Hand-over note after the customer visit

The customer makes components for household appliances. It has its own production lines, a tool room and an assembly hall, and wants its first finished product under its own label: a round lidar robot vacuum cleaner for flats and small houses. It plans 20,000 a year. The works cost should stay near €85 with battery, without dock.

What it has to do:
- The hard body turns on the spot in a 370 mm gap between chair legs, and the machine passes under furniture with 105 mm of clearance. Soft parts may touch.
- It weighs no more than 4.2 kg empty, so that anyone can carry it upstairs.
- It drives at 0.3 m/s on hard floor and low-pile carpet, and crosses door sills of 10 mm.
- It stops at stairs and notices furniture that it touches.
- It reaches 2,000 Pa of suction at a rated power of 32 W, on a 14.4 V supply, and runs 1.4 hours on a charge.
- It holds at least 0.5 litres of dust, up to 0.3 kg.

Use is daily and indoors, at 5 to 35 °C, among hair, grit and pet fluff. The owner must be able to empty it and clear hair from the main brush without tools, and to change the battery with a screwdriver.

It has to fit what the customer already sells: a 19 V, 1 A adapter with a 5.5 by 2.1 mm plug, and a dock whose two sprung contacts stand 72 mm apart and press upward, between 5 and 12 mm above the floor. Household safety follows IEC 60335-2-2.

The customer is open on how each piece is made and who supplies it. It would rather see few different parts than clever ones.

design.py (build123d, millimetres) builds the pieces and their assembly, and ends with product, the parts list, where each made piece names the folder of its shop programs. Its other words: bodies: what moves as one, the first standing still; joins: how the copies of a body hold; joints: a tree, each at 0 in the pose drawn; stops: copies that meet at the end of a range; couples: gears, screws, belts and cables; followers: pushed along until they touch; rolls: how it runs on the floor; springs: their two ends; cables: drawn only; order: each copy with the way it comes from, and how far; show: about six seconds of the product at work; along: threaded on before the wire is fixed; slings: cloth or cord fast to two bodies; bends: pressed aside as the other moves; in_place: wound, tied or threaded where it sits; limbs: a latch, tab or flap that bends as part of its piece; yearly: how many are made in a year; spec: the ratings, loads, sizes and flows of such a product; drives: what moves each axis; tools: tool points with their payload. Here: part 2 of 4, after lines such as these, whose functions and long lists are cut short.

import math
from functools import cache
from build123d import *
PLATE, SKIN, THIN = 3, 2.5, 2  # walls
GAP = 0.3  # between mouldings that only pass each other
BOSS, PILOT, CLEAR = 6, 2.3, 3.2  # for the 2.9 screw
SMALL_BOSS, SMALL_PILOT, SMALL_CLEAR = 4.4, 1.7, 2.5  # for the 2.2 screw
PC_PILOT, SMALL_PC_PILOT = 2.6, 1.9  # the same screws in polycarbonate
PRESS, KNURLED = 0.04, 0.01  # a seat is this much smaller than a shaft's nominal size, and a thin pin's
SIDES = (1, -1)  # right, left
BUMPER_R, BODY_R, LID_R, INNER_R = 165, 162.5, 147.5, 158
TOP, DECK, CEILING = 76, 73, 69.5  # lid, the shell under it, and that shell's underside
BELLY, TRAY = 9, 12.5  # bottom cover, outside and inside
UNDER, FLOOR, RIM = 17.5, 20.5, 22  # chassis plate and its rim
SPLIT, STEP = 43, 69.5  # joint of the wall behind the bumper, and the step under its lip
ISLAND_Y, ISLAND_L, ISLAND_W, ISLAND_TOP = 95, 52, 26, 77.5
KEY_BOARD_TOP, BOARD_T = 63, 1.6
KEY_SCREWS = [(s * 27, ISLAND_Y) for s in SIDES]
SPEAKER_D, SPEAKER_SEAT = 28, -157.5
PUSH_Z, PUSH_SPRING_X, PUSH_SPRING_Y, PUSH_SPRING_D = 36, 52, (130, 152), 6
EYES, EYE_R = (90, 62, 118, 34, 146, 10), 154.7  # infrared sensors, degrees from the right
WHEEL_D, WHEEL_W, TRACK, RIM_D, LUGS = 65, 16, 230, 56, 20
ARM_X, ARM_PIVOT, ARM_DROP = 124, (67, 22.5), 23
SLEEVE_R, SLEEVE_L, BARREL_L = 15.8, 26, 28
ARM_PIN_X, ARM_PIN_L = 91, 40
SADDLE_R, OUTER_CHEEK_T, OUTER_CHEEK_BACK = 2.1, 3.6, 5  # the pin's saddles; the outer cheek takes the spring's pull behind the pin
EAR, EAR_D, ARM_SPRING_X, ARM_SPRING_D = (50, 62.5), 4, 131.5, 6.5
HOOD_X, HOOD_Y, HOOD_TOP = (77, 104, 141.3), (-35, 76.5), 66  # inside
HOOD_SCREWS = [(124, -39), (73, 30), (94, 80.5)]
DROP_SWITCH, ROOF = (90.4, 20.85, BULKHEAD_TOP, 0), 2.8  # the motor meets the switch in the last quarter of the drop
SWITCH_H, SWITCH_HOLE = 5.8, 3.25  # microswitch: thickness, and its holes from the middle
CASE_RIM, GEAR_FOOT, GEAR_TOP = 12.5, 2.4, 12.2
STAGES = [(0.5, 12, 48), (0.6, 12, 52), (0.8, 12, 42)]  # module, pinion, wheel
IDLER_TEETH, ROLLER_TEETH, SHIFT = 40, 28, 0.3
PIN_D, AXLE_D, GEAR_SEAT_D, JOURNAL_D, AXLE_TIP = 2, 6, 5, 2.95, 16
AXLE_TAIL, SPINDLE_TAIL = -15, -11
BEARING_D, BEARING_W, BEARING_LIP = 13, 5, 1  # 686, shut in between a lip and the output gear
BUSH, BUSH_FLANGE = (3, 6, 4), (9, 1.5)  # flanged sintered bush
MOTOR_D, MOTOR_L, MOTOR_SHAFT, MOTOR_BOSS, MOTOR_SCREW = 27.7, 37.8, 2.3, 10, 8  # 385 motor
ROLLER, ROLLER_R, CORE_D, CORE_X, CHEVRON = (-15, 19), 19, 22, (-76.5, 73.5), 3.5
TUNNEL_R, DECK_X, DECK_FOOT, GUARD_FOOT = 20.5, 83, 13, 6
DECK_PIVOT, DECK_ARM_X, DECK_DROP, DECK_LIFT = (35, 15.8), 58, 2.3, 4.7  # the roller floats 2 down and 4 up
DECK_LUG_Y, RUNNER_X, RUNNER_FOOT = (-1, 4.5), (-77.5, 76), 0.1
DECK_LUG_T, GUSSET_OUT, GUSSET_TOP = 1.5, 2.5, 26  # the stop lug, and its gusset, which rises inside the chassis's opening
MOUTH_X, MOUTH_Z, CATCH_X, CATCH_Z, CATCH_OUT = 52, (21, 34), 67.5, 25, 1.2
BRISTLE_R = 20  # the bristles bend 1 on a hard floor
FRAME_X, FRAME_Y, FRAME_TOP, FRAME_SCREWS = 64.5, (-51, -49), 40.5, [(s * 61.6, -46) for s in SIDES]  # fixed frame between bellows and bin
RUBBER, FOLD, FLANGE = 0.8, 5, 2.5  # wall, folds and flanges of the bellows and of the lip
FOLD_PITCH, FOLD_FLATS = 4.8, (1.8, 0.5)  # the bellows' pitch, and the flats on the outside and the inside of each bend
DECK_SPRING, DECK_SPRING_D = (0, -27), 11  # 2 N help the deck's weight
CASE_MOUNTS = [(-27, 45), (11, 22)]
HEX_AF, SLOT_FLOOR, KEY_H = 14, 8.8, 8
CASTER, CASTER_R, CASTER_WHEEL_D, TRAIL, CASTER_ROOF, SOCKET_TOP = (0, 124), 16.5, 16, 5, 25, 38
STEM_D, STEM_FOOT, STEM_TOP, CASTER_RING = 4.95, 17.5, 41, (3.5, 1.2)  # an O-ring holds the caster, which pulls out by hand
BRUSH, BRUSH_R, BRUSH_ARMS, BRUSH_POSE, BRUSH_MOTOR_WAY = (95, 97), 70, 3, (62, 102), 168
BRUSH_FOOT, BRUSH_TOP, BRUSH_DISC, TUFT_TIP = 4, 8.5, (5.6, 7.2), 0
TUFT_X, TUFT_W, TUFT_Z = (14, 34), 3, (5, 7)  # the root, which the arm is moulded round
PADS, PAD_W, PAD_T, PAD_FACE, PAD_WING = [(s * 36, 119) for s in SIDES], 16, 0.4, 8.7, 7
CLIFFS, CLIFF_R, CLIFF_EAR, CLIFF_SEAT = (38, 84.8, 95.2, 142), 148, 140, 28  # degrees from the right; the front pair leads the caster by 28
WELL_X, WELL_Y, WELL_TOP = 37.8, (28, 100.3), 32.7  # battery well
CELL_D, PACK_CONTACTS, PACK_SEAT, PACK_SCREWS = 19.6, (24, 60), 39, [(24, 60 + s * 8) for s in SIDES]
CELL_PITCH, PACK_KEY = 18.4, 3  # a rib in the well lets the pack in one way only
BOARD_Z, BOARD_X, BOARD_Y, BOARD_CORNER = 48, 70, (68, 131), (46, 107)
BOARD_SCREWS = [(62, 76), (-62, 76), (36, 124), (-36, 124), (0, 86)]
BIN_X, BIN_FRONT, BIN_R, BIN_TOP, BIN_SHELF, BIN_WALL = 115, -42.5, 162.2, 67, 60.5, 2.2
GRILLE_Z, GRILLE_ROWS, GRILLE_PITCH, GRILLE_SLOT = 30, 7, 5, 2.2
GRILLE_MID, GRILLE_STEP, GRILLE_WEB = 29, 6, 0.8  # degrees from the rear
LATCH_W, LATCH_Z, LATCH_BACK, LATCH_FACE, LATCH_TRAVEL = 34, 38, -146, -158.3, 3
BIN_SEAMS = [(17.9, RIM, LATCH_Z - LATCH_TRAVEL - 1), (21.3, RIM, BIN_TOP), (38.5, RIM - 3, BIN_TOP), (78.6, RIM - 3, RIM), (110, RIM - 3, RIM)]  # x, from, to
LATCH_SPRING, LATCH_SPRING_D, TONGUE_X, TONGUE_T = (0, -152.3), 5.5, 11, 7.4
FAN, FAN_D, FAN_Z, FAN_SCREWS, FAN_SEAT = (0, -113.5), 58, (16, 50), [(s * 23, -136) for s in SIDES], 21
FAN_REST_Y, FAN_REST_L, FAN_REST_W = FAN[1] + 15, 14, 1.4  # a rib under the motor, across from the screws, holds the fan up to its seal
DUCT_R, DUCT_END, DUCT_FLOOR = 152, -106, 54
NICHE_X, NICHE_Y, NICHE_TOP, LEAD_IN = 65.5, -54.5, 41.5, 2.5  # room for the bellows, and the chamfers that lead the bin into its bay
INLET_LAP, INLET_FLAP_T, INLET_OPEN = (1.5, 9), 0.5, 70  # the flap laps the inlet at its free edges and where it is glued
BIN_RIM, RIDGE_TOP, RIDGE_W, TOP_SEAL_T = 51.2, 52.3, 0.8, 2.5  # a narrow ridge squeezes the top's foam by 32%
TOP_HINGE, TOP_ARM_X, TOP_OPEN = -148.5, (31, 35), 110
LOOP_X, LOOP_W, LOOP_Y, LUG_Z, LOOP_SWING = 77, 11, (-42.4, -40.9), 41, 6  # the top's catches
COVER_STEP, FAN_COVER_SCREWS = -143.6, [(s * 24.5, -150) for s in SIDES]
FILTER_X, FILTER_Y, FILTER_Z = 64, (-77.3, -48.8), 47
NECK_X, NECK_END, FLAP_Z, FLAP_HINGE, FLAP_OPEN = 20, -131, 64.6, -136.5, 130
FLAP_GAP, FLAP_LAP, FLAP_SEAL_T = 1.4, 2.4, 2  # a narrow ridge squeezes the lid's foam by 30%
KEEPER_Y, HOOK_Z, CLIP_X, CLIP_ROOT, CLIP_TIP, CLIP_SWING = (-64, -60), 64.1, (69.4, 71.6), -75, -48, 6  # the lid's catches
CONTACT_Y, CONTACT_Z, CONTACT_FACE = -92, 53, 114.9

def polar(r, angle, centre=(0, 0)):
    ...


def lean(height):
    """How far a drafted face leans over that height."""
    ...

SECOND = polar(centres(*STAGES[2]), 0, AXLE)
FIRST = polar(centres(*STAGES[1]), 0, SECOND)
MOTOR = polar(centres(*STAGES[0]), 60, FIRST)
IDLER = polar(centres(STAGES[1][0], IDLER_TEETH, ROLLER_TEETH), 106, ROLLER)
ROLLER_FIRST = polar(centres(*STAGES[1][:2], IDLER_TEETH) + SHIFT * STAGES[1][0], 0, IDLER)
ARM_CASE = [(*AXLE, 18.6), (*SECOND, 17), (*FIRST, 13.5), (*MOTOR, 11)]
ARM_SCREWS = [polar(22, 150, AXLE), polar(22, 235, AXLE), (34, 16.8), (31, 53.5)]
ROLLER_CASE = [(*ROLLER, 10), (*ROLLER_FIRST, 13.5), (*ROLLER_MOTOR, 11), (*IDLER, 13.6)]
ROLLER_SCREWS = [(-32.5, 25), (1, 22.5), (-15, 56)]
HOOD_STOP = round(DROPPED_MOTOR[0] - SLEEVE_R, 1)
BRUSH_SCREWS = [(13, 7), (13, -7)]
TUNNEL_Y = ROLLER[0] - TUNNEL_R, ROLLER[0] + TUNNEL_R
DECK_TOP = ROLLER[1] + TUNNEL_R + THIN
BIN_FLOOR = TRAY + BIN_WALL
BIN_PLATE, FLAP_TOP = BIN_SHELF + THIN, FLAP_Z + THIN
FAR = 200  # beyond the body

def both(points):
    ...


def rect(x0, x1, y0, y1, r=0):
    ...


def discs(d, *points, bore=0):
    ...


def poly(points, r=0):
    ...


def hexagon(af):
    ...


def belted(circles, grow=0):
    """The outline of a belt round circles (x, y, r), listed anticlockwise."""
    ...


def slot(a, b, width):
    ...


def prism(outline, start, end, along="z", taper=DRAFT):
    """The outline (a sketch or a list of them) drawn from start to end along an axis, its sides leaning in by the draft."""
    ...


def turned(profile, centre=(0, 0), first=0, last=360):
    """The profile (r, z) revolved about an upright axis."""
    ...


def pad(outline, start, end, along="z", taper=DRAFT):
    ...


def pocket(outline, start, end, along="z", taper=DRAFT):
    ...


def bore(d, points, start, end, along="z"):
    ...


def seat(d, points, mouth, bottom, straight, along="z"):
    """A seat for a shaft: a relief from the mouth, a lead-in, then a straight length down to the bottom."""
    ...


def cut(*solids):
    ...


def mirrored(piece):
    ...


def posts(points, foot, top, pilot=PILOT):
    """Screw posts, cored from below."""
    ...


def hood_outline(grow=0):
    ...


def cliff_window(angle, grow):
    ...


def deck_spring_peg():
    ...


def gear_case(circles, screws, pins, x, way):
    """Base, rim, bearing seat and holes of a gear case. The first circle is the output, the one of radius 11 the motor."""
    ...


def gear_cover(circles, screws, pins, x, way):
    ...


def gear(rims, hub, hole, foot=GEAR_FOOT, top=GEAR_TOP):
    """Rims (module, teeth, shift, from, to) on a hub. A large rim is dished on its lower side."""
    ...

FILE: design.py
def make_idler_gear():
    return gear([(STAGES[1][0], IDLER_TEETH, 0, 8.2, 11.9)], 5, PIN_D + 0.2, GEAR_FOOT + 0.1)


def make_roller_gear():
    return gear([(STAGES[1][0], ROLLER_TEETH, 0, 8.2, 11.9)], 8, GEAR_SEAT_D - PRESS, BEARING_LIP)


def shaft_profile(tail):
    """Radius and height along a shaft; the seats of hub and gear are knurled."""
    big, step, tip = AXLE_D / 2, GEAR_SEAT_D / 2, JOURNAL_D / 2
    return [(big - 0.4, tail), (big, tail + 0.4), (big, BEARING_LIP), (step, BEARING_LIP), (step, GEAR_TOP - 0.4), (step - 0.4, GEAR_TOP), (tip, GEAR_TOP), (tip, AXLE_TIP - 0.3), (tip - 0.3, AXLE_TIP)]


def shaft(profile):
    with BuildPart() as pin:
        add(turned([(0, profile[0][1]), *profile, (0, profile[-1][1])]))
    return pin.part


def make_wheel_axle():
    return shaft(shaft_profile(AXLE_TAIL))


def make_roller_spindle():
    return shaft(shaft_profile(SPINDLE_TAIL))


# Wheel modules

@cache
def make_right_arm():
    with BuildPart() as arm:
        pad([belted([(*MOTOR, SLEEVE_R), (*ARM_PIVOT, 4.5)]), belted([(*EAR, 3), (*MOTOR, 8)]), rect(-6, 6, 45, HOOD_TOP)], ARM_X, ARM_X + THIN, "x")
        gear_case(ARM_CASE, ARM_SCREWS, [FIRST, SECOND], ARM_X, 1)
        pad([discs(2 * SLEEVE_R, MOTOR), slot(MOTOR, ARM_PIVOT, THIN)], ARM_X, ARM_X - SLEEVE_L, "x")
        pocket(discs(MOTOR_D + 0.8, MOTOR), ARM_X - SLEEVE_L, ARM_X, "x")
        pad(discs(9, ARM_PIVOT), ARM_X, ARM_X - BARREL_L, "x")
        bore(4 - PRESS, [ARM_PIVOT], ARM_X + THIN, ARM_X - 5.5, "x")
        pocket(discs(5.2, ARM_PIVOT), ARM_X - BARREL_L, ARM_X - 5.5, "x")
        pad(discs(EAR_D, EAR), ARM_X + THIN, ARM_X + CASE_RIM + THIN, "x")
    return arm.part


def make_left_arm():
    return mirrored(make_right_arm())


@cache
def make_right_arm_cover():
    with BuildPart() as cover:
        # an ear carries the end of the spring's peg and shuts the hook in
        pad(belted([(*EAR, 3.5), (*MOTOR, 8)]) - discs(EAR_D, EAR), ARM_X + CASE_RIM, ARM_X + CASE_RIM + THIN, "x", 0)
        gear_cover(ARM_CASE, ARM_SCREWS, [FIRST, SECOND], ARM_X, 1)
    return cover.part


def make_left_arm_cover():
    return mirrored(make_right_arm_cover())


@cache
def make_right_housing():
    (inner, _, _), (rear, front), (pivot_y, pivot_z) = HOOD_X, HOOD_Y, ARM_PIVOT
    switch_x, _, switch_z, _ = DROP_SWITCH
    with BuildPart() as housing:
        pad(hood_outline(THIN), FLOOR, HOOD_TOP + ROOF)
        pad([slot(p, polar(3.5, way, p), BOSS) for p, way in zip(HOOD_SCREWS, (90, 0, 270))], FLOOR, 29)
        pocket(hood_outline(), FLOOR, HOOD_TOP)
        bore(PILOT, HOOD_SCREWS, FLOOR, 29)
        # cheeks with round saddles for the arm's pin
        pad(rect(ARM_X - BARREL_L - 2.9, ARM_X - BARREL_L - 0.1, pivot_y - 4.5, front + 0.5), HOOD_TOP, FLOOR)
        pad(rect(ARM_X + THIN + 0.1, ARM_X + THIN + 0.1 + OUTER_CHEEK_T, pivot_y - OUTER_CHEEK_BACK, front + 0.5), HOOD_TOP, FLOOR)
        pocket(belted([(*ARM_PIVOT, SADDLE_R), (pivot_y, FLOOR, SADDLE_R + lean(pivot_z - FLOOR))]), ARM_PIN_X, ARM_PIN_X + ARM_PIN_L, "x", 0)
        # open roof over the spring, its ribbed anchor, and the notches for the lead and the drop switch
        pocket(poly([(ARM_X + THIN + 0.5, -FAR), (FAR, -FAR), (FAR, FAR), (112, FAR), (112, front + 3), (ARM_X + THIN + 0.5, 62)]), HOOD_TOP + ROOF, HOOD_TOP, taper=0)
        pocket([rect(ARM_SPRING_X + s * 1.7, ARM_SPRING_X + s * 4.2, rear - 4, rear + 2) for s in SIDES], HOOD_TOP, EAR[1] - 1)
        pad([rect(ARM_SPRING_X + s * 4.6, ARM_SPRING_X + s * 6.6, rear - 0.6, rear + 6) for s in SIDES], HOOD_TOP, FLOOR)
        pocket(rect(inner + 2, inner + 12, 64, front + 4), HOOD_TOP + ROOF, 54)
        pocket(rect(switch_x - 7.2, switch_x + 7.2, HOOD_STOP - 3, HOOD_STOP + 1), FLOOR, switch_z + SWITCH_H + 0.4)
    return housing.part


def make_left_housing():
    return mirrored(make_right_housing())


@cache
def make_wheel_hub():
    half, rim, nose = WHEEL_W / 2, RIM_D / 2, ARM_X + BEARING_LIP - BEARING_W - TRACK / 2
    with BuildPart() as hub:
        add(turned([(0, -half), (rim - 0.2, -half), (rim, -1), (rim + 1, -1), (rim + 1, 1), (rim, 1), (rim - 0.2, half), (rim - 2, half), (rim - 2.3, SKIN - half),
                    (5.6, SKIN - half), (5.4, nose - 2), (4, nose - 2), (4, nose), (0, nose)]))
        pad([Rot(0, 0, a) * rect(5, rim - 1.5, -0.8, 0.8) for a in range(0, 360, 60)], SKIN - half, nose - 2.5)
        seat(AXLE_D - PRESS, [(0, 0)], nose, THIN - half, 7)
    return hub.part


def make_tyre():
    half, rim, root = WHEEL_W / 2, RIM_D / 2, WHEEL_D / 2 - 1.8
    with BuildPart() as tyre:
        add(turned([(rim - 0.2, -half), (root - 0.2, -half), (root, 0), (root - 0.2, half), (rim - 0.2, half), (rim, 1), (rim + 1, 1), (rim + 1, -1), (rim, -1)]))
        for row, s in enumerate(SIDES):
            lug = rect(root - 0.8, FAR, -3, 3) & discs(WHEEL_D)
            pad([Rot(0, 0, (k + row / 2) * 360 / LUGS) * lug for k in range(LUGS)], 0, s * half)
    return tyre.part


# Caster

def make_caster_fork():
    half, wheel = 6.5, CASTER_WHEEL_D / 2
    outside = turned([(0, 4), (8.5, 4), (CASTER_R - 0.2, BELLY + 0.5), (CASTER_R, 23), (0, 23)])
    with BuildPart() as fork:
        add(outside)
        cut(turned([(0, 6), (7.9, 6), (CASTER_R - 2.1, BELLY + 1.6), (CASTER_R - 1.8, 23), (0, 23)]))
        add(prism(rect(-half - 1.9, half + 1.9, -TRAIL - wheel - 2.6, wheel - TRAIL + 2.6, 2), 4, 19) & outside)
        pad(discs(9.4), 19, CASTER_ROOF)
        pocket(rect(-half, half, -TRAIL - wheel - 0.7, wheel - TRAIL + 0.7, 1), 4, 17)
        bore(STEM_D - PRESS, [(0, 0)], 17, CASTER_ROOF)
        cut(caster_pin_hole())
    return fork.part


def caster_pin_hole():
    return prism(discs(PIN_D - PRESS, (-TRAIL, CASTER_WHEEL_D / 2)), -FAR, FAR, "x", 0)


def make_caster_roller():
    r = CASTER_WHEEL_D / 2
    with BuildPart() as roller:
        with BuildSketch(Plane.XZ):
            with BuildLine():
                ThreePointArc((r - 1.2, -5.6), (r, 0), (r - 1.2, 5.6))
                for s in SIDES:
                    Polyline((r - 1.2, s * 5.6), (r - 3, s * 5.6), (r - 3.2, s * 1.2), (2.9, s * 1.2), (2.7, s * 6.1), (1.1, s * 6.1), (1.1, 0))
            make_face()
        revolve(axis=Axis.Z)
    return roller.part


def stem_profile():
    r, root, groove = STEM_D / 2, CASTER_RING[0] / 2, (SOCKET_TOP - 0.1, SOCKET_TOP + CASTER_RING[1] + 0.3)
    return [(r - 0.4, STEM_FOOT), (r, STEM_FOOT + 0.4), (r, groove[0]), (root, groove[0]), (root, groove[1]), (r, groove[1]), (r, STEM_TOP - 0.4), (r - 0.4, STEM_TOP)]


def make_caster_stem():
    return shaft(stem_profile())


# Side brushes

@cache
def make_brush_hub():
    low, high = BRUSH_DISC
    with BuildPart() as hub:
        add(turned([(0, BRUSH_FOOT), (4.6, BRUSH_FOOT), (4.6, low), (8, low), (8, high), (4.5, high), (4.4, 16), (0, 16)]))
        bore(1.6, [polar(6.3, a) for a in range(0, 360, 360 // BRUSH_ARMS)], low, high)  # the arms key into these
        pocket(discs(5.6), BRUSH_FOOT, 8)
        bore(SMALL_CLEAR, [(0, 0)], 8, 10)
        pocket(rect(-2.15, 2.15, -2.15, 2.15), 16, 10)
    return hub.part


def tuft_root():
    return rect(*TUFT_X, -TUFT_W / 2, TUFT_W / 2)


def make_brush_arms():  # soft, so that they give way to walls and sills
    with BuildPart() as arms:
        add(turned([(4, BRUSH_FOOT), (8, BRUSH_FOOT), (12, BRUSH_TOP - 1.2), (12, BRUSH_TOP), (4, BRUSH_TOP)]))
        for a in range(0, 360, 360 // BRUSH_ARMS):
            pad(Rot(0, 0, a) * poly([(6, -3.4), (31, -2.7), (31, 2.7), (6, 3.4)]), BRUSH_TOP - 0.5, BRUSH_FOOT)
        pocket([Rot(0, 0, a) * tuft_root() for a in range(0, 360, 360 // BRUSH_ARMS)], *TUFT_Z, taper=0)
        cut(make_brush_hub())
    return arms.part


def make_tuft():
    low, high = TUFT_Z
    with BuildPart() as tuft:
        pad(tuft_root(), low, high, taper=0)
        for k in range(-2, 3):
            add(Pos(33, k * 0.55, 0) * Rot(0, 0, k * 3.2) * prism(poly([(0, low + 0.1), (BRUSH_R - 33, TUFT_TIP), (BRUSH_R - 33, TUFT_TIP + 1.4), (0, high - 0.1)]), -0.5, 0.5, "y", 0))
    return tuft.part


# Roller deck

def tunnel(grow):
    """Section of the roller's tunnel: round at the front, square at the rear, where the dirt leaves."""
    return (discs(2 * (TUNNEL_R + grow), ROLLER) + rect(-FAR, ROLLER[0], 0, ROLLER[1] + TUNNEL_R + grow) + rect(-FAR, FAR, 0, ROLLER[1] + 2))


def deck_holes():
    """What the side cores form: the mouth, the holes of the pivot pins, and the pilots of the gear case's screws."""
    pins = [prism(discs(3 - KNURLED, DECK_PIVOT), s * FAR, s * (DECK_ARM_X - 3), "x", 0) for s in SIDES]
    return {"-Y": [prism(mouth(), -FAR, TUNNEL_Y[0] + 1, "y", 0)], "+X": pins[:1],
            "-X": [pins[1], *prism(discs(SMALL_PILOT, *CASE_MOUNTS), -FAR, -DECK_X + 7, "x", 0)]}


def make_deck():
    (rear, front), roof = TUNNEL_Y, ROLLER[1] + TUNNEL_R
    with BuildPart() as deck:
        add(prism(rect(-DECK_X, DECK_X, rear - THIN, front + THIN), DECK_FOOT, roof + THIN) & prism(tunnel(THIN), -FAR, FAR, "x", 0))
        for y, z in CASE_MOUNTS:  # lugs for the gear case, one on the roof and one ahead of the tunnel
            foot = DECK_FOOT if z < roof else roof
            pad(rect(lean(foot - DECK_FOOT) - DECK_X, 6 - DECK_X, y - 2.1, y + 2.1), foot, z + 2.1)
        pad(rect(-DECK_X, THIN - DECK_X, front, CASE_MOUNTS[1][0]), DECK_FOOT, CASE_MOUNTS[1][1])
        pad([rect(s * (CATCH_X - 4), s * (CATCH_X + 4), rear - THIN - CATCH_OUT, front + THIN + CATCH_OUT) for s in SIDES], DECK_FOOT, CATCH_Z)
        pad([rect(s * (DECK_ARM_X - 2), s * (DECK_ARM_X + 2), front, DECK_PIVOT[0] + 3.2) for s in SIDES], DECK_FOOT, DECK_PIVOT[1] + 3.2)
        pad(rect(-8, 8, rear - THIN - 2, rear - 1), DECK_FOOT, DECK_FOOT + 1.5, taper=0)  # stops the key of a guard that is turned round
        pad(deck_spring_peg(), DECK_TOP, DECK_TOP + 4)
        pad(rect(DECK_X - 1, DECK_X + 8, *DECK_LUG_Y), DECK_FOOT, DECK_FOOT + DECK_LUG_T, taper=0)  # lug that limits lift and drop
        gusset = poly([(DECK_X - 1, DECK_FOOT + DECK_LUG_T), (DECK_X + GUSSET_OUT, DECK_FOOT + DECK_LUG_T), (DECK_X - 1, GUSSET_TOP)])
        add(prism(gusset, -FAR, FAR, "y", 0) & prism(rect(0, FAR, *DECK_LUG_Y), DECK_FOOT + DECK_LUG_T, GUSSET_TOP))
        cut(prism(rect(THIN - DECK_X, DECK_X - THIN, rear, front), DECK_FOOT, roof) & prism(tunnel(0), -FAR, FAR, "x", 0))
        pocket(rect(-DECK_X - 1, -DECK_X + 3, ROLLER[0] - 8.9, ROLLER[0] + 8.9), DECK_FOOT, ROLLER[1] + 8.8)
        pocket(rect(DECK_X - 3, DECK_X + 1, ROLLER[0] - 5.2, ROLLER[0] + 5.2), DECK_FOOT, ROLLER[1] + KEY_H + 0.1)
        cut(*(solid for solids in deck_holes().values() for solid in solids))
    return deck.part


def make_roller_case():
    with BuildPart() as case:
        pad(slot(CASE_MOUNTS[1], (3, 30), 8), -DECK_X, -DECK_X - THIN, "x", 0)
        gear_case(ROLLER_CASE, ROLLER_SCREWS, [ROLLER_FIRST, IDLER], -DECK_X, -1)
        bore(SMALL_CLEAR, CASE_MOUNTS, -DECK_X, -DECK_X - THIN, "x")
    return case.part


def make_roller_cover():
    with BuildPart() as cover:
        gear_cover(ROLLER_CASE, ROLLER_SCREWS, [ROLLER_FIRST, IDLER], -DECK_X, -1)
    return cover.part


def chevron(width, short=0):
    """Plan of a blade or a row of bristles. Its ends lead, so it sweeps the dirt to the middle."""
    a, b, mid = CORE_X[0] + 3 + short, CORE_X[1] - 7 - short, sum(CORE_X) / 2
    line = [(a, CHEVRON), (mid, -CHEVRON), (b, CHEVRON)]
    return poly([(x, y - width / 2) for x, y in line] + [(x, y + width / 2) for x, y in line[::-1]])


def core_hollows():
    mid = sum(CORE_X) / 2
    return {"-X": [prism(hexagon(HEX_AF), CORE_X[0], mid - 1, "x")],
            "+X": [prism(discs(14.4), CORE_X[1], mid + 1, "x"), prism(discs(16.1), CORE_X[1], CORE_X[1] - 2.2, "x", 1.8), prism(discs(16 - PRESS), CORE_X[1], CORE_X[1] - 5, "x", 0)]}


def make_roller_core():
    with BuildPart() as core:
        pad(discs(CORE_D), *CORE_X, "x", 0)
        cut(*(solid for solids in core_hollows().values() for solid in solids))
        cut(*(Rot(a, 0, 0) * prism(chevron(2), SLOT_FLOOR, CORE_D, taper=0) for a in range(0, 360, 90)))
    return core.part


def make_roller_blade():
    with BuildPart() as blade:
        pad(chevron(2, 0.3), SLOT_FLOOR, ROLLER_R - 0.7, taper=2)
    return blade.part


def make_bristle_row():
    with BuildPart() as row:
        add(prism(chevron(2, 0.3), SLOT_FLOOR, TUNNEL_R, taper=0) & prism(discs(2 * BRISTLE_R), *CORE_X, "x", 0))
        pocket([rect(x, x + 1.5, -8, 8) for x in range(-70, 65, 5)], TUNNEL_R, CORE_D / 2, taper=0)
    return row.part


def make_roller_dog():
    face = -DECK_X + BEARING_W
    with BuildPart() as dog:
        pad(discs(8), face - BEARING_LIP, face + 0.3, "x", 0)
        pad(discs(CORE_D), face + 0.3, CORE_X[0] - 0.1, "x", 0)  # hair shield
        pad(hexagon(HEX_AF - 0.4), CORE_X[0] - 0.1, -DECK_X - SPINDLE_TAIL, "x")
        bore(AXLE_D - PRESS, [(0, 0)], face - BEARING_LIP, 0, "x")
    return dog.part


def make_roller_cap():
    end = CORE_X[1]
    with BuildPart() as cap:
        pad(discs(8 + PRESS), end, end - 5, "x", 0)
        pad(discs(10.4), end, end + 0.4, "x", 0)
        pad(discs(CORE_D), end + 0.4, end + 2, "x", 0)  # hair shield
        pad(rect(-5, 5, -KEY_H, KEY_H, 1), end + 2, DECK_X, "x")
        pocket(discs(4.8), end - 5, end + 1, "x")
        pocket(rect(-3.2, 3.2, 1.8 - KEY_H, KEY_H - 1.8, 1), DECK_X, end + 2.4, "x")
    return cap.part


def make_guard():
    (rear, front), arm = TUNNEL_Y, THIN + CATCH_OUT + 0.2
    with BuildPart() as guard:
        pad(rect(-DECK_X + 5.5, DECK_X, rear - THIN, front + THIN), DECK_FOOT, GUARD_FOOT)
        cut(prism(poly([(front - 2, GUARD_FOOT), (front + 3, GUARD_FOOT), (front + 3, GUARD_FOOT + 3.5)]), -FAR, FAR, "x", 0))  # ramp
        cut(prism(poly([(rear, DECK_FOOT), (rear + 0.2, GUARD_FOOT + THIN), (front - 2.6, GUARD_FOOT + THIN), (front - 0.1, GUARD_FOOT + 3.8), (front, DECK_FOOT)]), -FAR, FAR, "x", 0)
            & prism(rect(-DECK_X + 7, DECK_X - THIN, -FAR, FAR), DECK_FOOT, 0))
        pocket(rect(-DECK_X + 7.5, CORE_X[1] + 2.5, ROLLER[0] - 16.8, ROLLER[0] + 16.8), GUARD_FOOT, GUARD_FOOT + THIN, taper=0)
        pocket(rect(-DECK_X, -DECK_X + 8, ROLLER[0] - 12, ROLLER[0] + 12), DECK_FOOT, GUARD_FOOT + 1.5)
        pocket(rect(DECK_X - 3, DECK_X + 1, ROLLER[0] - 5.3, ROLLER[0] + 5.3), DECK_FOOT, ROLLER[1] - KEY_H - 0.1)
        pad(rect(CORE_X[1] + 2.6, CORE_X[1] + 4.6, ROLLER[0] - 5, ROLLER[0] + 5), GUARD_FOOT + THIN, ROLLER[1] - KEY_H - 0.1)  # holds the end cap up
        runner = poly([(rear - THIN + 1, GUARD_FOOT), (ROLLER[0] - 3, RUNNER_FOOT), (ROLLER[0] + 3, RUNNER_FOOT), (front - 2, GUARD_FOOT)])
        for x in RUNNER_X:  # the deck rides on these
            add(prism(runner, -FAR, FAR, "x", 0) & prism(rect(x + 0.1, x + THIN, -FAR, FAR), GUARD_FOOT, 0))
        pad([rect(DECK_X - 1, DECK_X + 5, ROLLER[0] - 14, ROLLER[0] - 6, 1), rect(-DECK_X - 1, -DECK_X + 7, rear - THIN + 0.2, rear + 6, 1)], GUARD_FOOT, GUARD_FOOT + THIN, taper=0)  # finger ledges
        pad(rect(-5, 5, front + 0.5, front + THIN + 1.9), DECK_FOOT, DECK_FOOT - THIN, taper=0)  # key
        pad(rect(-5, 5, front + THIN + GAP, front + THIN + 1.9), DECK_FOOT, DECK_FOOT + 8)
        for s in SIDES:
            for wall, out in ((rear, -1), (front, 1)):  # catches, with a back of 45 degrees that lets the guard be pulled off
                inner, outer, x = wall + out * arm, wall + out * (arm + 1.4), s * CATCH_X
                pad([rect(x + k * 4.2, x + k * 6.5, wall + out, outer) for k in SIDES], DECK_FOOT, DECK_FOOT - THIN, taper=0)
                pad(rect(x - 6.5, x + 6.5, inner, outer), DECK_FOOT, DECK_FOOT - THIN, taper=0)
                hook = [(inner, DECK_FOOT), (inner - out * 0.1, CATCH_Z - 0.15), (inner - out * 1.1, CATCH_Z + 0.85), (inner - out * 1.1, CATCH_Z + 1.4), (inner + out * 0.4, CATCH_Z + 4.5), (outer - out * 0.3, CATCH_Z + 4.5), (outer, DECK_FOOT)]
                add(prism(poly(hook), -FAR, FAR, "x", 0) & prism(rect(x - 4.2, x + 4.2, -FAR, FAR), DECK_FOOT, CATCH_Z + 4.5))
    return guard.part


LIP_X = 62
LIP = [(TUNNEL_Y[0] - 1.5, GUARD_FOOT), (TUNNEL_Y[0] + 4, GUARD_FOOT), (TUNNEL_Y[0] + 8.5, RUNNER_FOOT), (TUNNEL_Y[0] + 7.5, RUNNER_FOOT), (TUNNEL_Y[0] + 3, GUARD_FOOT - 1.2), (TUNNEL_Y[0] - 1.5, GUARD_FOOT - 1.2)]


def make_scraper_lip():
    with BuildPart() as lip:
        pad(poly(LIP), -LIP_X, LIP_X, "x", 0)
    return lip.part


BELLOWS_Y = FRAME_Y[1], TUNNEL_Y[0] - THIN + lean(sum(MOUTH_Z) / 2 - DECK_FOOT)
LIP_TIP = NICHE_Y - 0.6  # the bin bends the lip back by 0.8, with about 3 N


def mouth(grow=0):
    return rect(-MOUTH_X - grow, MOUTH_X + grow, MOUTH_Z[0] - grow, MOUTH_Z[1] + grow, 3 + grow)


def funnel(*sections):
    """The mouth's outline lofted through sections, each a y and how far the outline is grown there."""
    return loft([Plane.XZ.offset(-y) * mouth(grow) for y, grow in sections], ruled=True, mode=Mode.PRIVATE)


def folds(grow, root, crest):
    """Two folds from the frame to the deck, with flats of these lengths at their roots and crests."""
    back, front = BELLOWS_Y
    fold = [((root - FOLD_PITCH) / 2, 0), (-crest / 2, FOLD), (crest / 2, FOLD), ((FOLD_PITCH - root) / 2, 0)]
    return funnel((back, grow), *(((back + front + s * FOLD_PITCH) / 2 + y, grow + out) for s in (-1, 1) for y, out in fold), (front, grow))


def bellows_bore():
    return folds(0, *FOLD_FLATS)


def make_mouth_bellows():
    back, front = BELLOWS_Y
    with BuildPart() as bellows:
        add(folds(RUBBER, *FOLD_FLATS[::-1]))
        pad(mouth(FLANGE), back, back + RUBBER, "y", 0)
        pad(mouth(FLANGE), front, front - RUBBER, "y", 0)
        cut(bellows_bore())
    return bellows.part


def frame_pilots():
    return prism(discs(SMALL_PILOT + 0.05, *FRAME_SCREWS), TRAY, TRAY + 6)

def make_mouth_frame():
    back, front = FRAME_Y
    with BuildPart() as frame:
        pad(rect(-FRAME_X, FRAME_X, TRAY, FRAME_TOP) - mouth(), front, back, "y", 0)
        pad([rect(x - 2.5, x + 2.5, TRAY, TRAY + 8) for x, _ in FRAME_SCREWS], front, FRAME_SCREWS[0][1] + 2.5, "y")
        cut(*frame_pilots())
    return frame.part


def make_mouth_seal():
    root, wall = FRAME_Y[0] - RUBBER, 1.3 * RUBBER
    with BuildPart() as seal:
        pad(mouth(FLANGE) - mouth(), FRAME_Y[0], root, "y", 0)
        add(funnel((root, FLANGE), (LIP_TIP, 2 * FLANGE + 0.4)) - funnel((root, FLANGE - wall), (LIP_TIP, 2 * FLANGE + 0.4 - wall)))
    return seal.part


# Bin

def bin_outline(inset=0):
    with BuildSketch() as sketch:
        add(rect(inset - BIN_X, BIN_X - inset, -FAR, BIN_FRONT - inset) & discs(2 * (BIN_R - inset)))
        fillet(sketch.vertices(), max(4 - inset, 1))
    return sketch.sketch


def bin_r(z):
    return BIN_R - lean(BIN_TOP - z)


def bin_chamfer(inset):
    return turned([(0, TRAY + inset), (BIN_R - 6 - inset / 2, TRAY + inset), (BIN_R + 2 - inset / 2, TRAY + 7 + inset), (BIN_R + 2, TOP), (0, TOP)])


def clean_side(grow=0):
    """Plan of the fan's bay, of the duct along the grilles and of the corner with the contacts."""
    bay = belted([(*FAN, FAN_D / 2 + 1.3), (-33, -149, 8), (33, -149, 8)], grow)
    return bay + (rect(-FAR, FAR, -FAR, DUCT_END + grow) - discs(2 * (DUCT_R - grow))) + rect(102 - grow, FAR, -FAR, CONTACT_Y + 9 + grow)


def dust_room(grow=0):
    """Plan of the dust room, out to the middle of its sealing ridge."""
    return bin_outline(1.25 - grow) - clean_side(1.4 - grow)


def tray_outline(grow=0):
    """Plan of the filter well and of the neck that leads to the fan."""
    return rect(-FILTER_X - grow, FILTER_X + grow, FILTER_Y[0] - grow, FILTER_Y[1] + grow, 1.5 + grow) + rect(-NECK_X - grow, NECK_X + grow, NECK_END - grow, FILTER_Y[0] + 5, 1.5 + grow)


def grille_slots():
    slots = []
    for row in range(GRILLE_ROWS):
        z, count = GRILLE_Z + row * GRILLE_PITCH, 5 if row % 2 else 4
        for k in range(count):
            mid = GRILLE_MID + (k - (count - 1) / 2) * GRILLE_STEP
            a, b = (BIN_R * math.sin(math.radians(mid + s * (GRILLE_STEP - GRILLE_WEB) / 2)) for s in SIDES)
            inner = math.sqrt((BIN_R - 4) ** 2 - a ** 2)
            slots += [prism(rect(s * a, s * b, z - GRILLE_SLOT / 2, z + GRILLE_SLOT / 2), -FAR, -inner, "y", 0) for s in SIDES]
    return slots


def bin_inlet():
    return prism(mouth(), FAR, NICHE_Y - 4, "y", 0)


def make_bin():
    half, room, foot = LATCH_W / 2, bin_outline(BIN_WALL), BIN_FRONT - lean(BIN_TOP - TRAY)
    with BuildPart() as bin_:
        add(prism(bin_outline(), BIN_TOP, TRAY) & bin_chamfer(0))
        hollow = prism(room, BIN_TOP, BIN_FLOOR) & bin_chamfer(BIN_WALL)
        wall = prism((clean_side(2.8) - clean_side()) & bin_outline(1), BIN_FLOOR, BIN_RIM)
        guide = prism((rect(-half - 5.2, half + 5.2, -FAR, LATCH_BACK + 2.3, 2) - rect(-half - 2.8, half + 2.8, -FAR, LATCH_BACK)) & bin_outline(1), BIN_FLOOR, BIN_SHELF)
        hump = prism(rect(-NICHE_X - BIN_WALL, NICHE_X + BIN_WALL, NICHE_Y - BIN_WALL, 0, 1 + BIN_WALL), TRAY, NICHE_TOP + BIN_WALL)
        cut(hollow - wall - guide - hump)
        pocket(rect(-NICHE_X, NICHE_X, NICHE_Y, 0, 1), TRAY, NICHE_TOP)
        # the dust room's walls end at the ridge; the rear wall and the foot have lead-ins
        for s, end in ((1, CONTACT_Y + 9), (-1, DUCT_END)):
            pocket(poly([(end + 0.2, BIN_RIM), (0, BIN_RIM), (0, BIN_TOP), (end - LEAD_IN, BIN_TOP), (end, BIN_TOP - LEAD_IN)]), 0, s * FAR, "x", 0)
        pad(dust_room(RIDGE_W / 2) - dust_room(-RIDGE_W / 2), BIN_RIM, RIDGE_TOP, taper=0)
        pocket(poly([(foot - LEAD_IN, TRAY), (foot + 1, TRAY), (foot + 1, TRAY + LEAD_IN + 1)]), -FAR, FAR, "x", 0)
        for s in SIDES:  # lugs for the top's catches
            pad(poly([(BIN_FRONT - 1, LUG_Z), (LOOP_Y[0] + 1, LUG_Z), (LOOP_Y[0] + 1, LUG_Z + 1), (BIN_FRONT - 1, LUG_Z + 6)]), s * (LOOP_X - 2.3), s * (LOOP_X + 2.3), "x", 0)
        pad([rect(math.copysign(half + 3.5, x), x, y - 3.4, y + 3.4) for x, y in FAN_COVER_SCREWS], BIN_FLOOR, BIN_SHELF)
        posts(FAN_COVER_SCREWS, BIN_FLOOR, BIN_SHELF, PC_PILOT)
        pad(discs(SMALL_BOSS, *FAN_SCREWS), BIN_FLOOR, FAN_SEAT)
        bore(SMALL_PC_PILOT, FAN_SCREWS, FAN_SEAT, BIN_FLOOR)
        pad(slot((-FAN_REST_L / 2, FAN_REST_Y), (FAN_REST_L / 2, FAN_REST_Y), FAN_REST_W), BIN_FLOOR, FAN_Z[0])
        pad(discs(LATCH_SPRING_D + 3.8, LATCH_SPRING, bore=LATCH_SPRING_D + 0.5), BIN_FLOOR, LATCH_Z - LATCH_TRAVEL)
        pocket(rect(-half - 0.5, half + 0.5, -FAR, LATCH_FACE + 1), BIN_TOP, LATCH_Z - LATCH_TRAVEL)
        pocket(rect(BIN_X - 4, FAR, CONTACT_Y - 5.3, CONTACT_Y + 5.3), BIN_TOP, CONTACT_Z)
        # grilles, seams and inlet
        skin = turned([(bin_r(RIM - 3) - 0.3, RIM - 3), (FAR, RIM - 3), (FAR, BIN_TOP), (BIN_R - 0.3, BIN_TOP)], first=226, last=314)
        seams = rect(-BIN_X, BIN_X, RIM - 0.4, RIM + 0.4) + [rect(s * x - 0.4, s * x + 0.4, low, high) for x, low, high in BIN_SEAMS for s in SIDES]
        cut(skin & prism(seams, -FAR, -100, "y", 0), bin_inlet(), *grille_slots())
    return bin_.part


def hinge_holes(d, y, x):
    """What the side cores form of a hinge: a hole from each side, in to x."""
    return {way: [prism(discs(d, (y, FLAP_Z)), s * FAR, s * x, "x", 0)] for way, s in (("+X", 1), ("-X", -1))}


def hinge_stop(y, angle):
    """Where the face of a stop lies that a lid meets at that angle."""
    return y - THIN * math.tan(math.radians(angle / 2))


def cover_roof(inset=0):
    return (clean_side(-0.2 - inset) & bin_outline(BIN_WALL + GAP)) - rect(-45, 45, COVER_STEP - inset, 0)


def cover_holes():
    return hinge_holes(1.5 - KNURLED, TOP_HINGE, TOP_ARM_X[1])


def make_fan_cover():
    half, (inner, outer), stop = LATCH_W / 2, TOP_ARM_X, hinge_stop(TOP_HINGE, TOP_OPEN)
    guide = rect(-half - 5.6, half + 5.6, -FAR, COVER_STEP + 0.4)
    with BuildPart() as cover:
        pad(cover_roof(), BIN_SHELF, BIN_PLATE)
        pad(cover_roof() - cover_roof(THIN) - guide, BIN_SHELF, FAN_Z[1])
        pad((clean_side(-0.35) & rect(-45, 45, COVER_STEP - 1, 0)) - guide - discs(FAN_SEAL_D[0] + 1, FAN), FAN_Z[1], FAN_Z[1] + THIN)
        pad((clean_side(-0.35) & rect(-45, 45, COVER_STEP - 1, COVER_STEP + 0.15)) - guide, FAN_Z[1], BIN_PLATE)
        bore(CLEAR, FAN_COVER_SCREWS, BIN_SHELF, BIN_PLATE)
        # the filler over the latch backs its tongue; the one over the contacts holds them down, and a tab holds them out
        pad(discs(2 * BIN_R - 0.2) & rect(-half - 0.2, half + 0.2, -FAR, LATCH_FACE - 0.15), BIN_SHELF, BIN_TOP)
        pocket(rect(-TONGUE_X - GAP, TONGUE_X + GAP, LATCH_FACE - 0.15, LATCH_FACE + TONGUE_T + GAP), BIN_SHELF, BIN_PLATE, taper=0)
        pad(rect(BIN_X - 2.8, BIN_X - 0.2, CONTACT_Y - 5, CONTACT_Y + 5), BIN_SHELF, BIN_TOP)
        pad(rect(BIN_X - 7.8, BIN_X - 6.1, CONTACT_Y - 4, CONTACT_Y + 4), BIN_SHELF, CONTACT_Z + 1)
        # ears and stops of the top's hinge
        pad([rect(s * (outer + 0.2), s * (outer + 3.2), stop - 1, TOP_HINGE + 3.5) + rect(s * (inner - 2), s * (outer + 3.2), stop - 3.2, stop) for s in SIDES], BIN_PLATE, FLAP_TOP)
        cut(*(solid for solids in cover_holes().values() for solid in solids))
    return cover.part


def top_holes():
    """What the side cores form: both hinges' holes, and the windows of the keepers and of the catches."""
    pins, eyes = hinge_holes(1.5 - KNURLED, FLAP_HINGE, NECK_X + 1), hinge_holes(1.7, TOP_HINGE, TOP_ARM_X[0] - 1)
    keeper = lambda s: prism(rect(KEEPER_Y[0] - GAP, KEEPER_Y[1] + GAP, BIN_PLATE, HOOK_Z + 0.05), s * FAR, s * CLIP_X[1], "x", 0)
    return {**{way: [*pins[way], *eyes[way], keeper(s)] for way, s in (("+X", 1), ("-X", -1))},
            "+Y": prism([rect(s * (LOOP_X - 2.8), s * (LOOP_X + 2.8), LUG_Z - 0.05, LUG_Z + 6.5) for s in SIDES], FAR, LOOP_Y[0] - 0.2, "y", 0)}


def make_bin_top():  # the whole top swings open for emptying, with the filters in it
    stop, ridge, (back, face) = hinge_stop(FLAP_HINGE, FLAP_OPEN), FLAP_LAP - 1.5, LOOP_Y
    loop = poly([(BIN_FRONT - 1, BIN_SHELF), (BIN_FRONT - 1, DUCT_FLOOR), (back, DUCT_FLOOR), (back + 0.15, LUG_Z - 3), (back + 1.2, LUG_Z - 5),
                 (face + 1.3, LUG_Z - 5), (face + 1.3, LUG_Z - 3.5), (face, LUG_Z - 3), (face, BIN_SHELF)])
    with BuildPart() as top:
        pad(dust_room(1.2) + rect(-44, 44, COVER_STEP + 0.4, FILTER_Y[0]), BIN_SHELF, BIN_PLATE, taper=0)
        pad(dust_room(1.2) - dust_room(-1.2), BIN_SHELF, DUCT_FLOOR)
        # filter well and neck, with the ridges for the lid's and the fan's foam
        pad(tray_outline(THIN), BIN_SHELF, DUCT_FLOOR)
        pad(rect(-FILTER_X - THIN + 0.1, FILTER_X + THIN - 0.1, FILTER_Y[0] - THIN + 0.1, FILTER_Y[1] + THIN - 0.1, 3.4), DUCT_FLOOR, FILTER_Z - THIN)
        pocket(tray_outline(), BIN_PLATE, DUCT_FLOOR + THIN)
        pocket(rect(-FILTER_X + 0.1, FILTER_X - 0.1, FILTER_Y[0] + 0.1, FILTER_Y[1] - 0.1, 1.4), DUCT_FLOOR + THIN, FILTER_Z)
        pocket([rect(-FILTER_X + 3, FILTER_X - 3, FILTER_Y[0] + 3, FILTER_Y[1] - 3, 2)], FILTER_Z, FILTER_Z - THIN, taper=0)
        bore(FAN_SEAL_D[1], [FAN], DUCT_FLOOR, DUCT_FLOOR + THIN)
        pad(tray_outline(ridge + RIDGE_W / 2) - tray_outline(ridge - RIDGE_W / 2), BIN_PLATE, FLAP_Z - FLAP_GAP, taper=0)
        pad(discs(sum(FAN_SEAL_D) / 2 + RIDGE_W, FAN, bore=sum(FAN_SEAL_D) / 2 - RIDGE_W), DUCT_FLOOR, DUCT_FLOOR - 0.3 * FAN_SEAL_T, taper=0)
        pad(discs(2.4, *both([(FILTER_X - 6, FILTER_Y[1])])), FILTER_Z - THIN, NICHE_TOP + BIN_WALL, taper=0)  # feet that limit the squeeze
        # keepers of the lid's catches, hinge ears and the lid's stop
        keeper = [(0.2, BIN_PLATE), (2.6, BIN_PLATE), (2.5, FLAP_TOP), (1.3, FLAP_TOP), (0.25, HOOK_Z + 0.6)]
        for s in SIDES:
            add(prism(poly([(s * (CLIP_X[1] + x), z) for x, z in keeper]), -FAR, 0, "y", 0) & prism(rect(-FAR, FAR, KEEPER_Y[0] - THIN, KEEPER_Y[1] + THIN), BIN_PLATE, FLAP_TOP))
        pad([rect(s * (NECK_X + THIN + 0.2), s * (NECK_X + THIN + 3.2), FLAP_HINGE - 2.5, FLAP_HINGE + 2.5) for s in SIDES], BIN_PLATE, FLAP_TOP)
        pad(rect(-NECK_X, NECK_X, stop - 2.2, stop), BIN_PLATE, FLAP_TOP)
        for s in SIDES:  # hinge arms, and catches with a ledge for the finger
            x = s * (LOOP_X - LOOP_W / 2), s * (LOOP_X + LOOP_W / 2)
            pad(slot((TOP_HINGE, FLAP_Z), (COVER_STEP + 3, FLAP_Z), 2 * THIN) + rect(COVER_STEP + 0.4, COVER_STEP + 5, BIN_PLATE, FLAP_Z), s * TOP_ARM_X[0], s * TOP_ARM_X[1], "x", 0)
            pad(rect(*x, BIN_FRONT - 1, LOOP_Y[1]), BIN_SHELF, BIN_PLATE, taper=0)
            add(prism(loop, -FAR, FAR, "x", 0) & prism(rect(*x, -FAR, FAR), BIN_SHELF, 0))
        cut(*(solid for solids in top_holes().values() for solid in solids))
    return top.part


def flap_eyes():
    return hinge_holes(1.7, FLAP_HINGE, NECK_X - 5.5)


def make_bin_lid():
    (inner, outer), foot, edge = CLIP_X, BIN_PLATE + GAP, FILTER_Y[1] + FLAP_LAP
    with BuildPart() as lid:
        pad(tray_outline(FLAP_LAP) + rect(-NECK_X - THIN, NECK_X + THIN, FLAP_HINGE, NECK_END + 5), FLAP_Z, FLAP_TOP, taper=0)
        pocket(poly([(edge, FLAP_TOP), (edge - LEAD_IN, FLAP_TOP), (edge, FLAP_Z + 0.8)]), -FAR, FAR, "x", 0)
        pad(discs(2 * THIN, (FLAP_HINGE, FLAP_Z)), -NECK_X - THIN, NECK_X + THIN, "x", 0)
        # a rib at the front and feet at the rear hold the filters down
        pad([rect(x - half, x + half, y - 0.7, y + 0.7) for y, half, row in ((FILTER_Y[1] - 2.2, 58, (0,)), (FILTER_Y[0] + 2.2, 16, (-42, 42))) for x in row], FLAP_Z, FILTER_Z + 13)
        for s in SIDES:  # catches with square hooks; their paddles are pinched inward
            pad(rect(s * FILTER_X, s * outer, CLIP_ROOT - 4, CLIP_ROOT) + rect(s * inner, s * (outer + 3), KEEPER_Y[1] + 3.5, CLIP_TIP), FLAP_Z, FLAP_TOP, taper=0)
            pad(rect(s * inner, s * outer, CLIP_ROOT - 4, CLIP_TIP), foot, FLAP_TOP, taper=0)
            pad(poly([(s * outer, foot), (s * (outer + 0.4), foot), (s * (outer + 1), HOOK_Z - 0.3), (s * (outer + 1), HOOK_Z), (s * outer, HOOK_Z)]), *KEEPER_Y, "y", 0)
        cut(*(solid for solids in flap_eyes().values() for solid in solids))
    return lid.part


def make_latch():
    half, plate, tongue = LATCH_W / 2, LATCH_FACE + 2, LATCH_FACE + TONGUE_T
    ramp = poly([(LATCH_FACE, BIN_SHELF - 1), (LATCH_FACE, STEP), (LATCH_FACE + 0.6, STEP), (tongue, BIN_TOP), (tongue, BIN_SHELF - 1)])  # a lead-in of 20 degrees
    with BuildPart() as latch:
        pad(rect(-half, half, LATCH_Z, BIN_SHELF, 1), LATCH_FACE, LATCH_BACK, "y")
        add(prism(rect(-half, half, LATCH_Z, BIN_SHELF, 1), LATCH_FACE, -BODY_R - 1, "y") & turned([(0, 0), (BIN_R, 0), (BIN_R, TOP), (0, TOP)]))
        pad(rect(-half - 2.6, half + 2.6, LATCH_Z, BIN_SHELF - 0.5), plate, LATCH_FACE, "y", 0)  # guides
        pad(ramp & rect(LATCH_FACE, plate, 0, TOP), -TONGUE_X, TONGUE_X, "x", 0)  # tongue
        for x in (1 - TONGUE_X, 0, TONGUE_X - 1):
            add(prism(ramp, -FAR, FAR, "x", 0) & prism(rect(x - 1, x + 1, 0, TOP), plate, tongue, "y"))
        pocket(rect(-half + 1.8, half - 1.8, LATCH_Z + 1.8, BIN_SHELF - 2.6, 1), -BODY_R - 1, LATCH_BACK - THIN, "y")
    return latch.part


def filter_outline(inset=0.4):
    return rect(inset - FILTER_X, FILTER_X - inset, FILTER_Y[0] + inset, FILTER_Y[1] - inset, 2)


def make_filter_frame():
    with BuildPart() as frame:
        pad(filter_outline(), 0, 2.5, taper=0)
        with BuildSketch():
            with Locations((0, sum(FILTER_Y) / 2)), GridLocations(31, 12.2, 4, 2):
                RectangleRounded(28.6, 10.2, 1.5)
        extrude(amount=2.5, mode=Mode.SUBTRACT)
    return frame.part


MESH_T, FILTER_FOAM_T, FAN_SEAL_T, EXHAUST_T = 0.5, 2, 4, 3  # the seals are a soft sponge, 20 kPa at 30%
EXHAUST_Z, EXHAUST_ANGLES, EXHAUST_R = (26, 60), (16, 42), 159.6


def sheet(outline, thickness):
    with BuildPart() as piece:
        pad(outline, 0, thickness, taper=0)
    return piece.part


def make_filter_mesh():
    return sheet(filter_outline(), MESH_T)


def make_filter_foam():
    return sheet(filter_outline(), FILTER_FOAM_T)


def make_lid_seal():
    return sheet(tray_outline(FLAP_LAP) - tray_outline(FLAP_LAP - 3), FLAP_SEAL_T)


def top_seal_outline():
    return dust_room(1.2) - dust_room(-1.9)


def make_top_seal():
    return sheet(top_seal_outline(), TOP_SEAL_T)


def inlet_flap_outline():
    lap, glued = INLET_LAP
    return rect(-MOUTH_X - lap, MOUTH_X + lap, MOUTH_Z[0] - lap, MOUTH_Z[1] + glued, 2)


def make_inlet_flap():  # the air opens it, and the dirt shuts it
    return sheet(inlet_flap_outline(), INLET_FLAP_T)


FAN_SEAL_D = (38, 24)


def make_fan_seal():
    return sheet(discs(FAN_SEAL_D[0], bore=FAN_SEAL_D[1]), FAN_SEAL_T)


def make_exhaust_foam():
    half = (EXHAUST_ANGLES[1] - EXHAUST_ANGLES[0]) / 2
    with BuildPart() as foam:
        add(turned(rect(EXHAUST_R - EXHAUST_T, EXHAUST_R, *EXHAUST_Z), first=270 - half, last=270 + half))
    return foam.part


# Pads, springs and boards

def make_charging_pad():
    half, top = PAD_W / 2, UNDER - PAD_FACE
    with BuildPart() as contact:
        with BuildSketch(Plane.YZ) as section:
            side = [(half, 0), (half, top - PAD_T), (half + PAD_WING, top - PAD_T), (half + PAD_WING, top), (half - PAD_T, top), (half - PAD_T, PAD_T)]
            Polygon(*side, *((-y, z) for y, z in side[::-1]), align=None)
            corners = lambda *points: [v for v in section.vertices() if any(math.dist((abs(v.X), v.Y), p) < 0.01 for p in points)]
            fillet(corners(side[0], side[4]), 2 * PAD_T)
            fillet(corners(side[1], side[5]), PAD_T)
        extrude(amount=half, both=True)
        bore(SMALL_CLEAR, [(0, s * (PAD_W + PAD_WING) / 2) for s in SIDES], 0, top)
    return contact.part


ARM_SPRING_Y = HOOD_Y[0] + lean(EAR[1] - FLOOR), EAR[0] - EAR_D / 2 + 0.05
SPRINGS = {"arm": dict(wire=0.8, outer=ARM_SPRING_D, active_coils=52, free_length=52, fitted_length=round(ARM_SPRING_Y[1] - ARM_SPRING_Y[0], 1), ends="hooks"),
           "bumper": dict(wire=0.45, outer=PUSH_SPRING_D, active_coils=11, free_length=28, fitted_length=PUSH_SPRING_Y[1] - PUSH_SPRING_Y[0], ends="closed"),
           "deck": dict(wire=0.7, outer=DECK_SPRING_D, active_coils=9, free_length=36, fitted_length=CEILING - DECK_TOP, ends="closed"),
           "latch": dict(wire=0.5, outer=LATCH_SPRING_D, active_coils=12, free_length=29, fitted_length=round(LATCH_Z - BIN_FLOOR, 1), ends="closed")}


def coil(wire, outer, fitted_length, **_):
    return sheet(discs(outer, bore=outer - 2 * wire), fitted_length)


def make_arm_spring():
    return coil(**SPRINGS["arm"])


def make_bumper_spring():
    return coil(**SPRINGS["bumper"])


def make_deck_spring():
    return coil(**SPRINGS["deck"])


def make_latch_spring():
    return coil(**SPRINGS["latch"])


BOARD_OUTLINE = [(-BOARD_X, BOARD_Y[0]), (BOARD_X, BOARD_Y[0]), (BOARD_X, BOARD_CORNER[1]), (BOARD_CORNER[0], BOARD_Y[1]), (-BOARD_CORNER[0], BOARD_Y[1]), (-BOARD_X, BOARD_CORNER[1])]
KEY_BOARD_OUTLINE = [(-31, ISLAND_Y - 15), (31, ISLAND_Y - 15), (31, ISLAND_Y + 8), (-31, ISLAND_Y + 8)]


def make_main_board():
    return sheet(poly(BOARD_OUTLINE) - discs(CLEAR, *BOARD_SCREWS), BOARD_T)


def make_button_board():
    return sheet(poly(KEY_BOARD_OUTLINE) - discs(SMALL_CLEAR, *KEY_SCREWS), BOARD_T)


# Bought parts

def make_screw(d, length, head, height):
    with BuildPart() as screw:
        add(turned([(0, -length), (d * 0.38, -length), (d / 2, d * 0.12 - length), (d / 2, 0), (head / 2, 0), (head / 2, height * 0.55), (head * 0.32, height), (0, height)]))
        pocket(rect(-d * 0.45, d * 0.45, -0.25, 0.25) + rect(-0.25, 0.25, -d * 0.45, d * 0.45), height, height * 0.4, taper=0)
    return screw.part


def make_dowel(d, length):
    return shaft([(d * 0.4, 0), (d / 2, d / 10), (d / 2, length - d / 10), (d * 0.4, length)])


def make_ring(inside, outside, width):
    return sheet(discs(outside, bore=inside), width)


def make_bush():
    with BuildPart() as bush:
        pad(discs(BUSH[1], bore=BUSH[0]), 0, BUSH_FLANGE[1] - BUSH[2], taper=0)
        pad(discs(BUSH_FLANGE[0], bore=BUSH[0]), 0, BUSH_FLANGE[1], taper=0)
        rims = bush.edges().filter_by(GeomType.CIRCLE).group_by(Axis.Z)
        chamfer(rims[0] + rims[-1], 0.2)
    return bush.part


def make_o_ring(inside, cord):
    with BuildPart() as ring:
        Torus((inside + cord) / 2, cord / 2)
    return ring.part


def make_nut():
    return sheet(hexagon(13) - discs(8), 4)


def make_motor(encoder):
    with BuildPart() as motor:
        pad(discs(MOTOR_D), 0, 5.5 - MOTOR_L, taper=0)
        fillet(motor.faces().sort_by(Axis.Z)[-1].edges(), 0.9)
        pad(discs(MOTOR_D - 1), 5.5 - MOTOR_L, -MOTOR_L, taper=0)
        pad(discs(MOTOR_BOSS), -MOTOR_L - 2.5, THIN, taper=0)
        pad([rect(s * 8.9, s * 9.3, -1.4, 1.4) for s in SIDES], -MOTOR_L, -MOTOR_L - 4.5, taper=0)
        if encoder:  # Hall board and magnet
            pad(discs(MOTOR_D - 2), -MOTOR_L - 2, -MOTOR_L - 3.2, taper=0)
            pad(discs(13), -MOTOR_L - 3.2, -MOTOR_L - 6, taper=0)
        bore(MOTOR_SHAFT + 0.04, [(0, 0)], THIN, -3)
        bore(2.5, [(s * MOTOR_SCREW, 0) for s in SIDES], 0, -3.5)
    return motor.part


def make_motor_shaft():
    return shaft([(MOTOR_SHAFT / 2, -2.9), (MOTOR_SHAFT / 2, 11.8), (MOTOR_SHAFT / 2 - 0.2, 12)])


def make_brush_motor():
    with BuildPart() as unit:
        pad(belted([(0, 0, 12), (26, 0, 13)]), 0, 10, taper=0)
        pad(discs(24.4, (26, 0)), 10, 22.3, taper=0)
        pad([discs(6, (26, 0)), *(rect(17.8, 18.2, s * 1.5, s * 3.5) for s in SIDES)], 22.3, 24, taper=0)
        pad(discs(10), 0, -PLATE, taper=0)
        bore(6.05, [(0, 0)], -PLATE, 6)
        bore(2.5, BRUSH_SCREWS, 0, 4)
    return unit.part


def make_brush_shaft():
    with BuildPart() as output:
        pad(discs(6), 5.9, 16.3 - FLOOR, taper=0)
        pad(rect(-2, 2, -2, 2), 16.3 - FLOOR, 10 - FLOOR, taper=0)
        bore(SMALL_PILOT, [(0, 0)], 10 - FLOOR, 16 - FLOOR)
    return output.part


def make_switch_case():
    with BuildPart() as case:
        pad(rect(-6.4, 6.4, -2, 5, 0.4) - discs(2.1, (-SWITCH_HOLE, 0), (SWITCH_HOLE, 0)), 0, SWITCH_H, taper=0)
        pad([rect(x - 0.25, x + 0.25, -5, -1.5) for x in (-5.08, 0, 5.08)], 2.3, 3.5, taper=0)
        bore(1.3, [LEVER_HINGE], 1.2, 4.6)
    return case.part


LEVER_HINGE, LEVER_REST, LEVER_SWING = (-5.4, 5.3), 12.5, 11


def make_switch_lever():
    with BuildPart() as lever:
        pad(discs(1.2) + rect(0, 10.8, -0.15, 0.15), 1.3, 4.5, taper=0)
    return lever.part


def make_key_switch():
    return sheet(rect(-3, 3, -3, 3), 3.5) - prism(discs(3.6), 3.5, 2.25, taper=0)


def make_key_plunger():
    return shaft([(1.75, 2.5), (1.75, 5)])


def make_eye():
    with BuildPart() as sensor:
        pad(rect(EYE_R - 1.6, EYE_R, -7, 7), FLOOR, SPLIT + 2, taper=0)
        pad(rect(EYE_R, INNER_R - 0.4, -4.1, 4.1), 36.1, SPLIT - 0.1, taper=0)
        bore(3, [(-2, 39.5), (2, 39.5)], INNER_R, INNER_R - 1.4, "x")
    return sensor.part


def make_beacon_receiver():
    with BuildPart() as receiver:
        pad(rect(EYE_R - 1.6, EYE_R, -4.5, 4.5), FLOOR, SPLIT - 0.1, taper=0)
        pad(rect(EYE_R, EYE_R + 1.6, -3, 3), 36.1, SPLIT - 0.1, taper=0)
        pad(discs(4, (0, 39.5)), EYE_R + 1.6, EYE_R + 2.6, "x", 30)
    return receiver.part


def make_cliff_sensor():
    with BuildPart() as sensor:
        pad(rect(CLIFF_R - 3, CLIFF_R + 3, -7, 7), FLOOR, CLIFF_SEAT + THIN, taper=0)
        pad(cliff_window(0, 0), FLOOR, UNDER - THIN, taper=0)
        pad(slot((CLIFF_EAR, 0), (CLIFF_R, 0), 5), CLIFF_SEAT, CLIFF_SEAT + THIN, taper=0)
        bore(SMALL_CLEAR, [(CLIFF_EAR, 0)], CLIFF_SEAT, CLIFF_SEAT + THIN)
        bore(3.2, [(CLIFF_R, -2.4), (CLIFF_R, 2.4)], UNDER - THIN, UNDER - 1)
    return sensor.part


def make_battery():
    with BuildPart() as pack:
        cells = [(k * CELL_PITCH, TRAY + CELL_D / 2) for k in (-1.5, -0.5, 0.5, 1.5)]
        pad(discs(CELL_D, *cells) + rect(cells[0][0], cells[-1][0], TRAY + 1, TRAY + CELL_D - 1), WELL_Y[0] + 0.5, WELL_Y[1] - 0.5, "y", 0)
        pad(Pos(*PACK_CONTACTS) * rect(-8, 8, -6, 6), TRAY + CELL_D - 4, TRAY + CELL_D + 0.1, taper=0)  # contact pads
        pocket(rect(CELL_PITCH - 1.8, CELL_PITCH + 1.8, 0, WELL_Y[0] + PACK_KEY + 0.5), TRAY, WELL_TOP, taper=0)  # key
    return pack.part


def make_battery_contacts():
    with BuildPart() as block:
        pad(Pos(*PACK_CONTACTS) * rect(-7, 7, -4, 4), WELL_TOP, PACK_SEAT + 4, taper=0)
        pad(slot(*PACK_SCREWS, 5.5), PACK_SEAT, PACK_SEAT + THIN, taper=0)
        bore(SMALL_CLEAR, PACK_SCREWS, PACK_SEAT, PACK_SEAT + THIN)
        pad([Pos(*PACK_CONTACTS) * rect(x - 1.2, x + 1.2, -2, 2) for x in (-4.5, 0, 4.5)], WELL_TOP, TRAY + CELL_D + 0.1, taper=0)
    return block.part


def make_speaker():
    return shaft([(SPEAKER_D / 2, 0), (SPEAKER_D / 2, 1.4), (11, 3.2), (6.75, 3.2), (6.75, 5)]) - turned([(0, 0), (12, 0), (5, 1.5), (0, 1)])


def make_rocker():
    with BuildPart() as switch:
        pad(rect(-10.5, 10.5, -7.5, 7.5, 1), 0, 2, taper=0)
        pad(rect(-9.5, 9.5, -6.35, 6.35), 0, -11, taper=0)
        pad([rect(s * 3.1, s * 3.9, -2.4, 2.4) for s in SIDES], -11, -17, taper=0)
        pad(poly([(-8.3, 2), (8.3, 2), (8.3, 4.2), (0, 2.6)]), -5, 5, "y", 0)
    return switch.part


def make_jack():
    return shaft([(3.25, -13), (3.25, -8), (4, -8), (4, 0), (5, 0), (5, 2)]) - prism(discs(5.7, bore=2), 2, -7, taper=0)
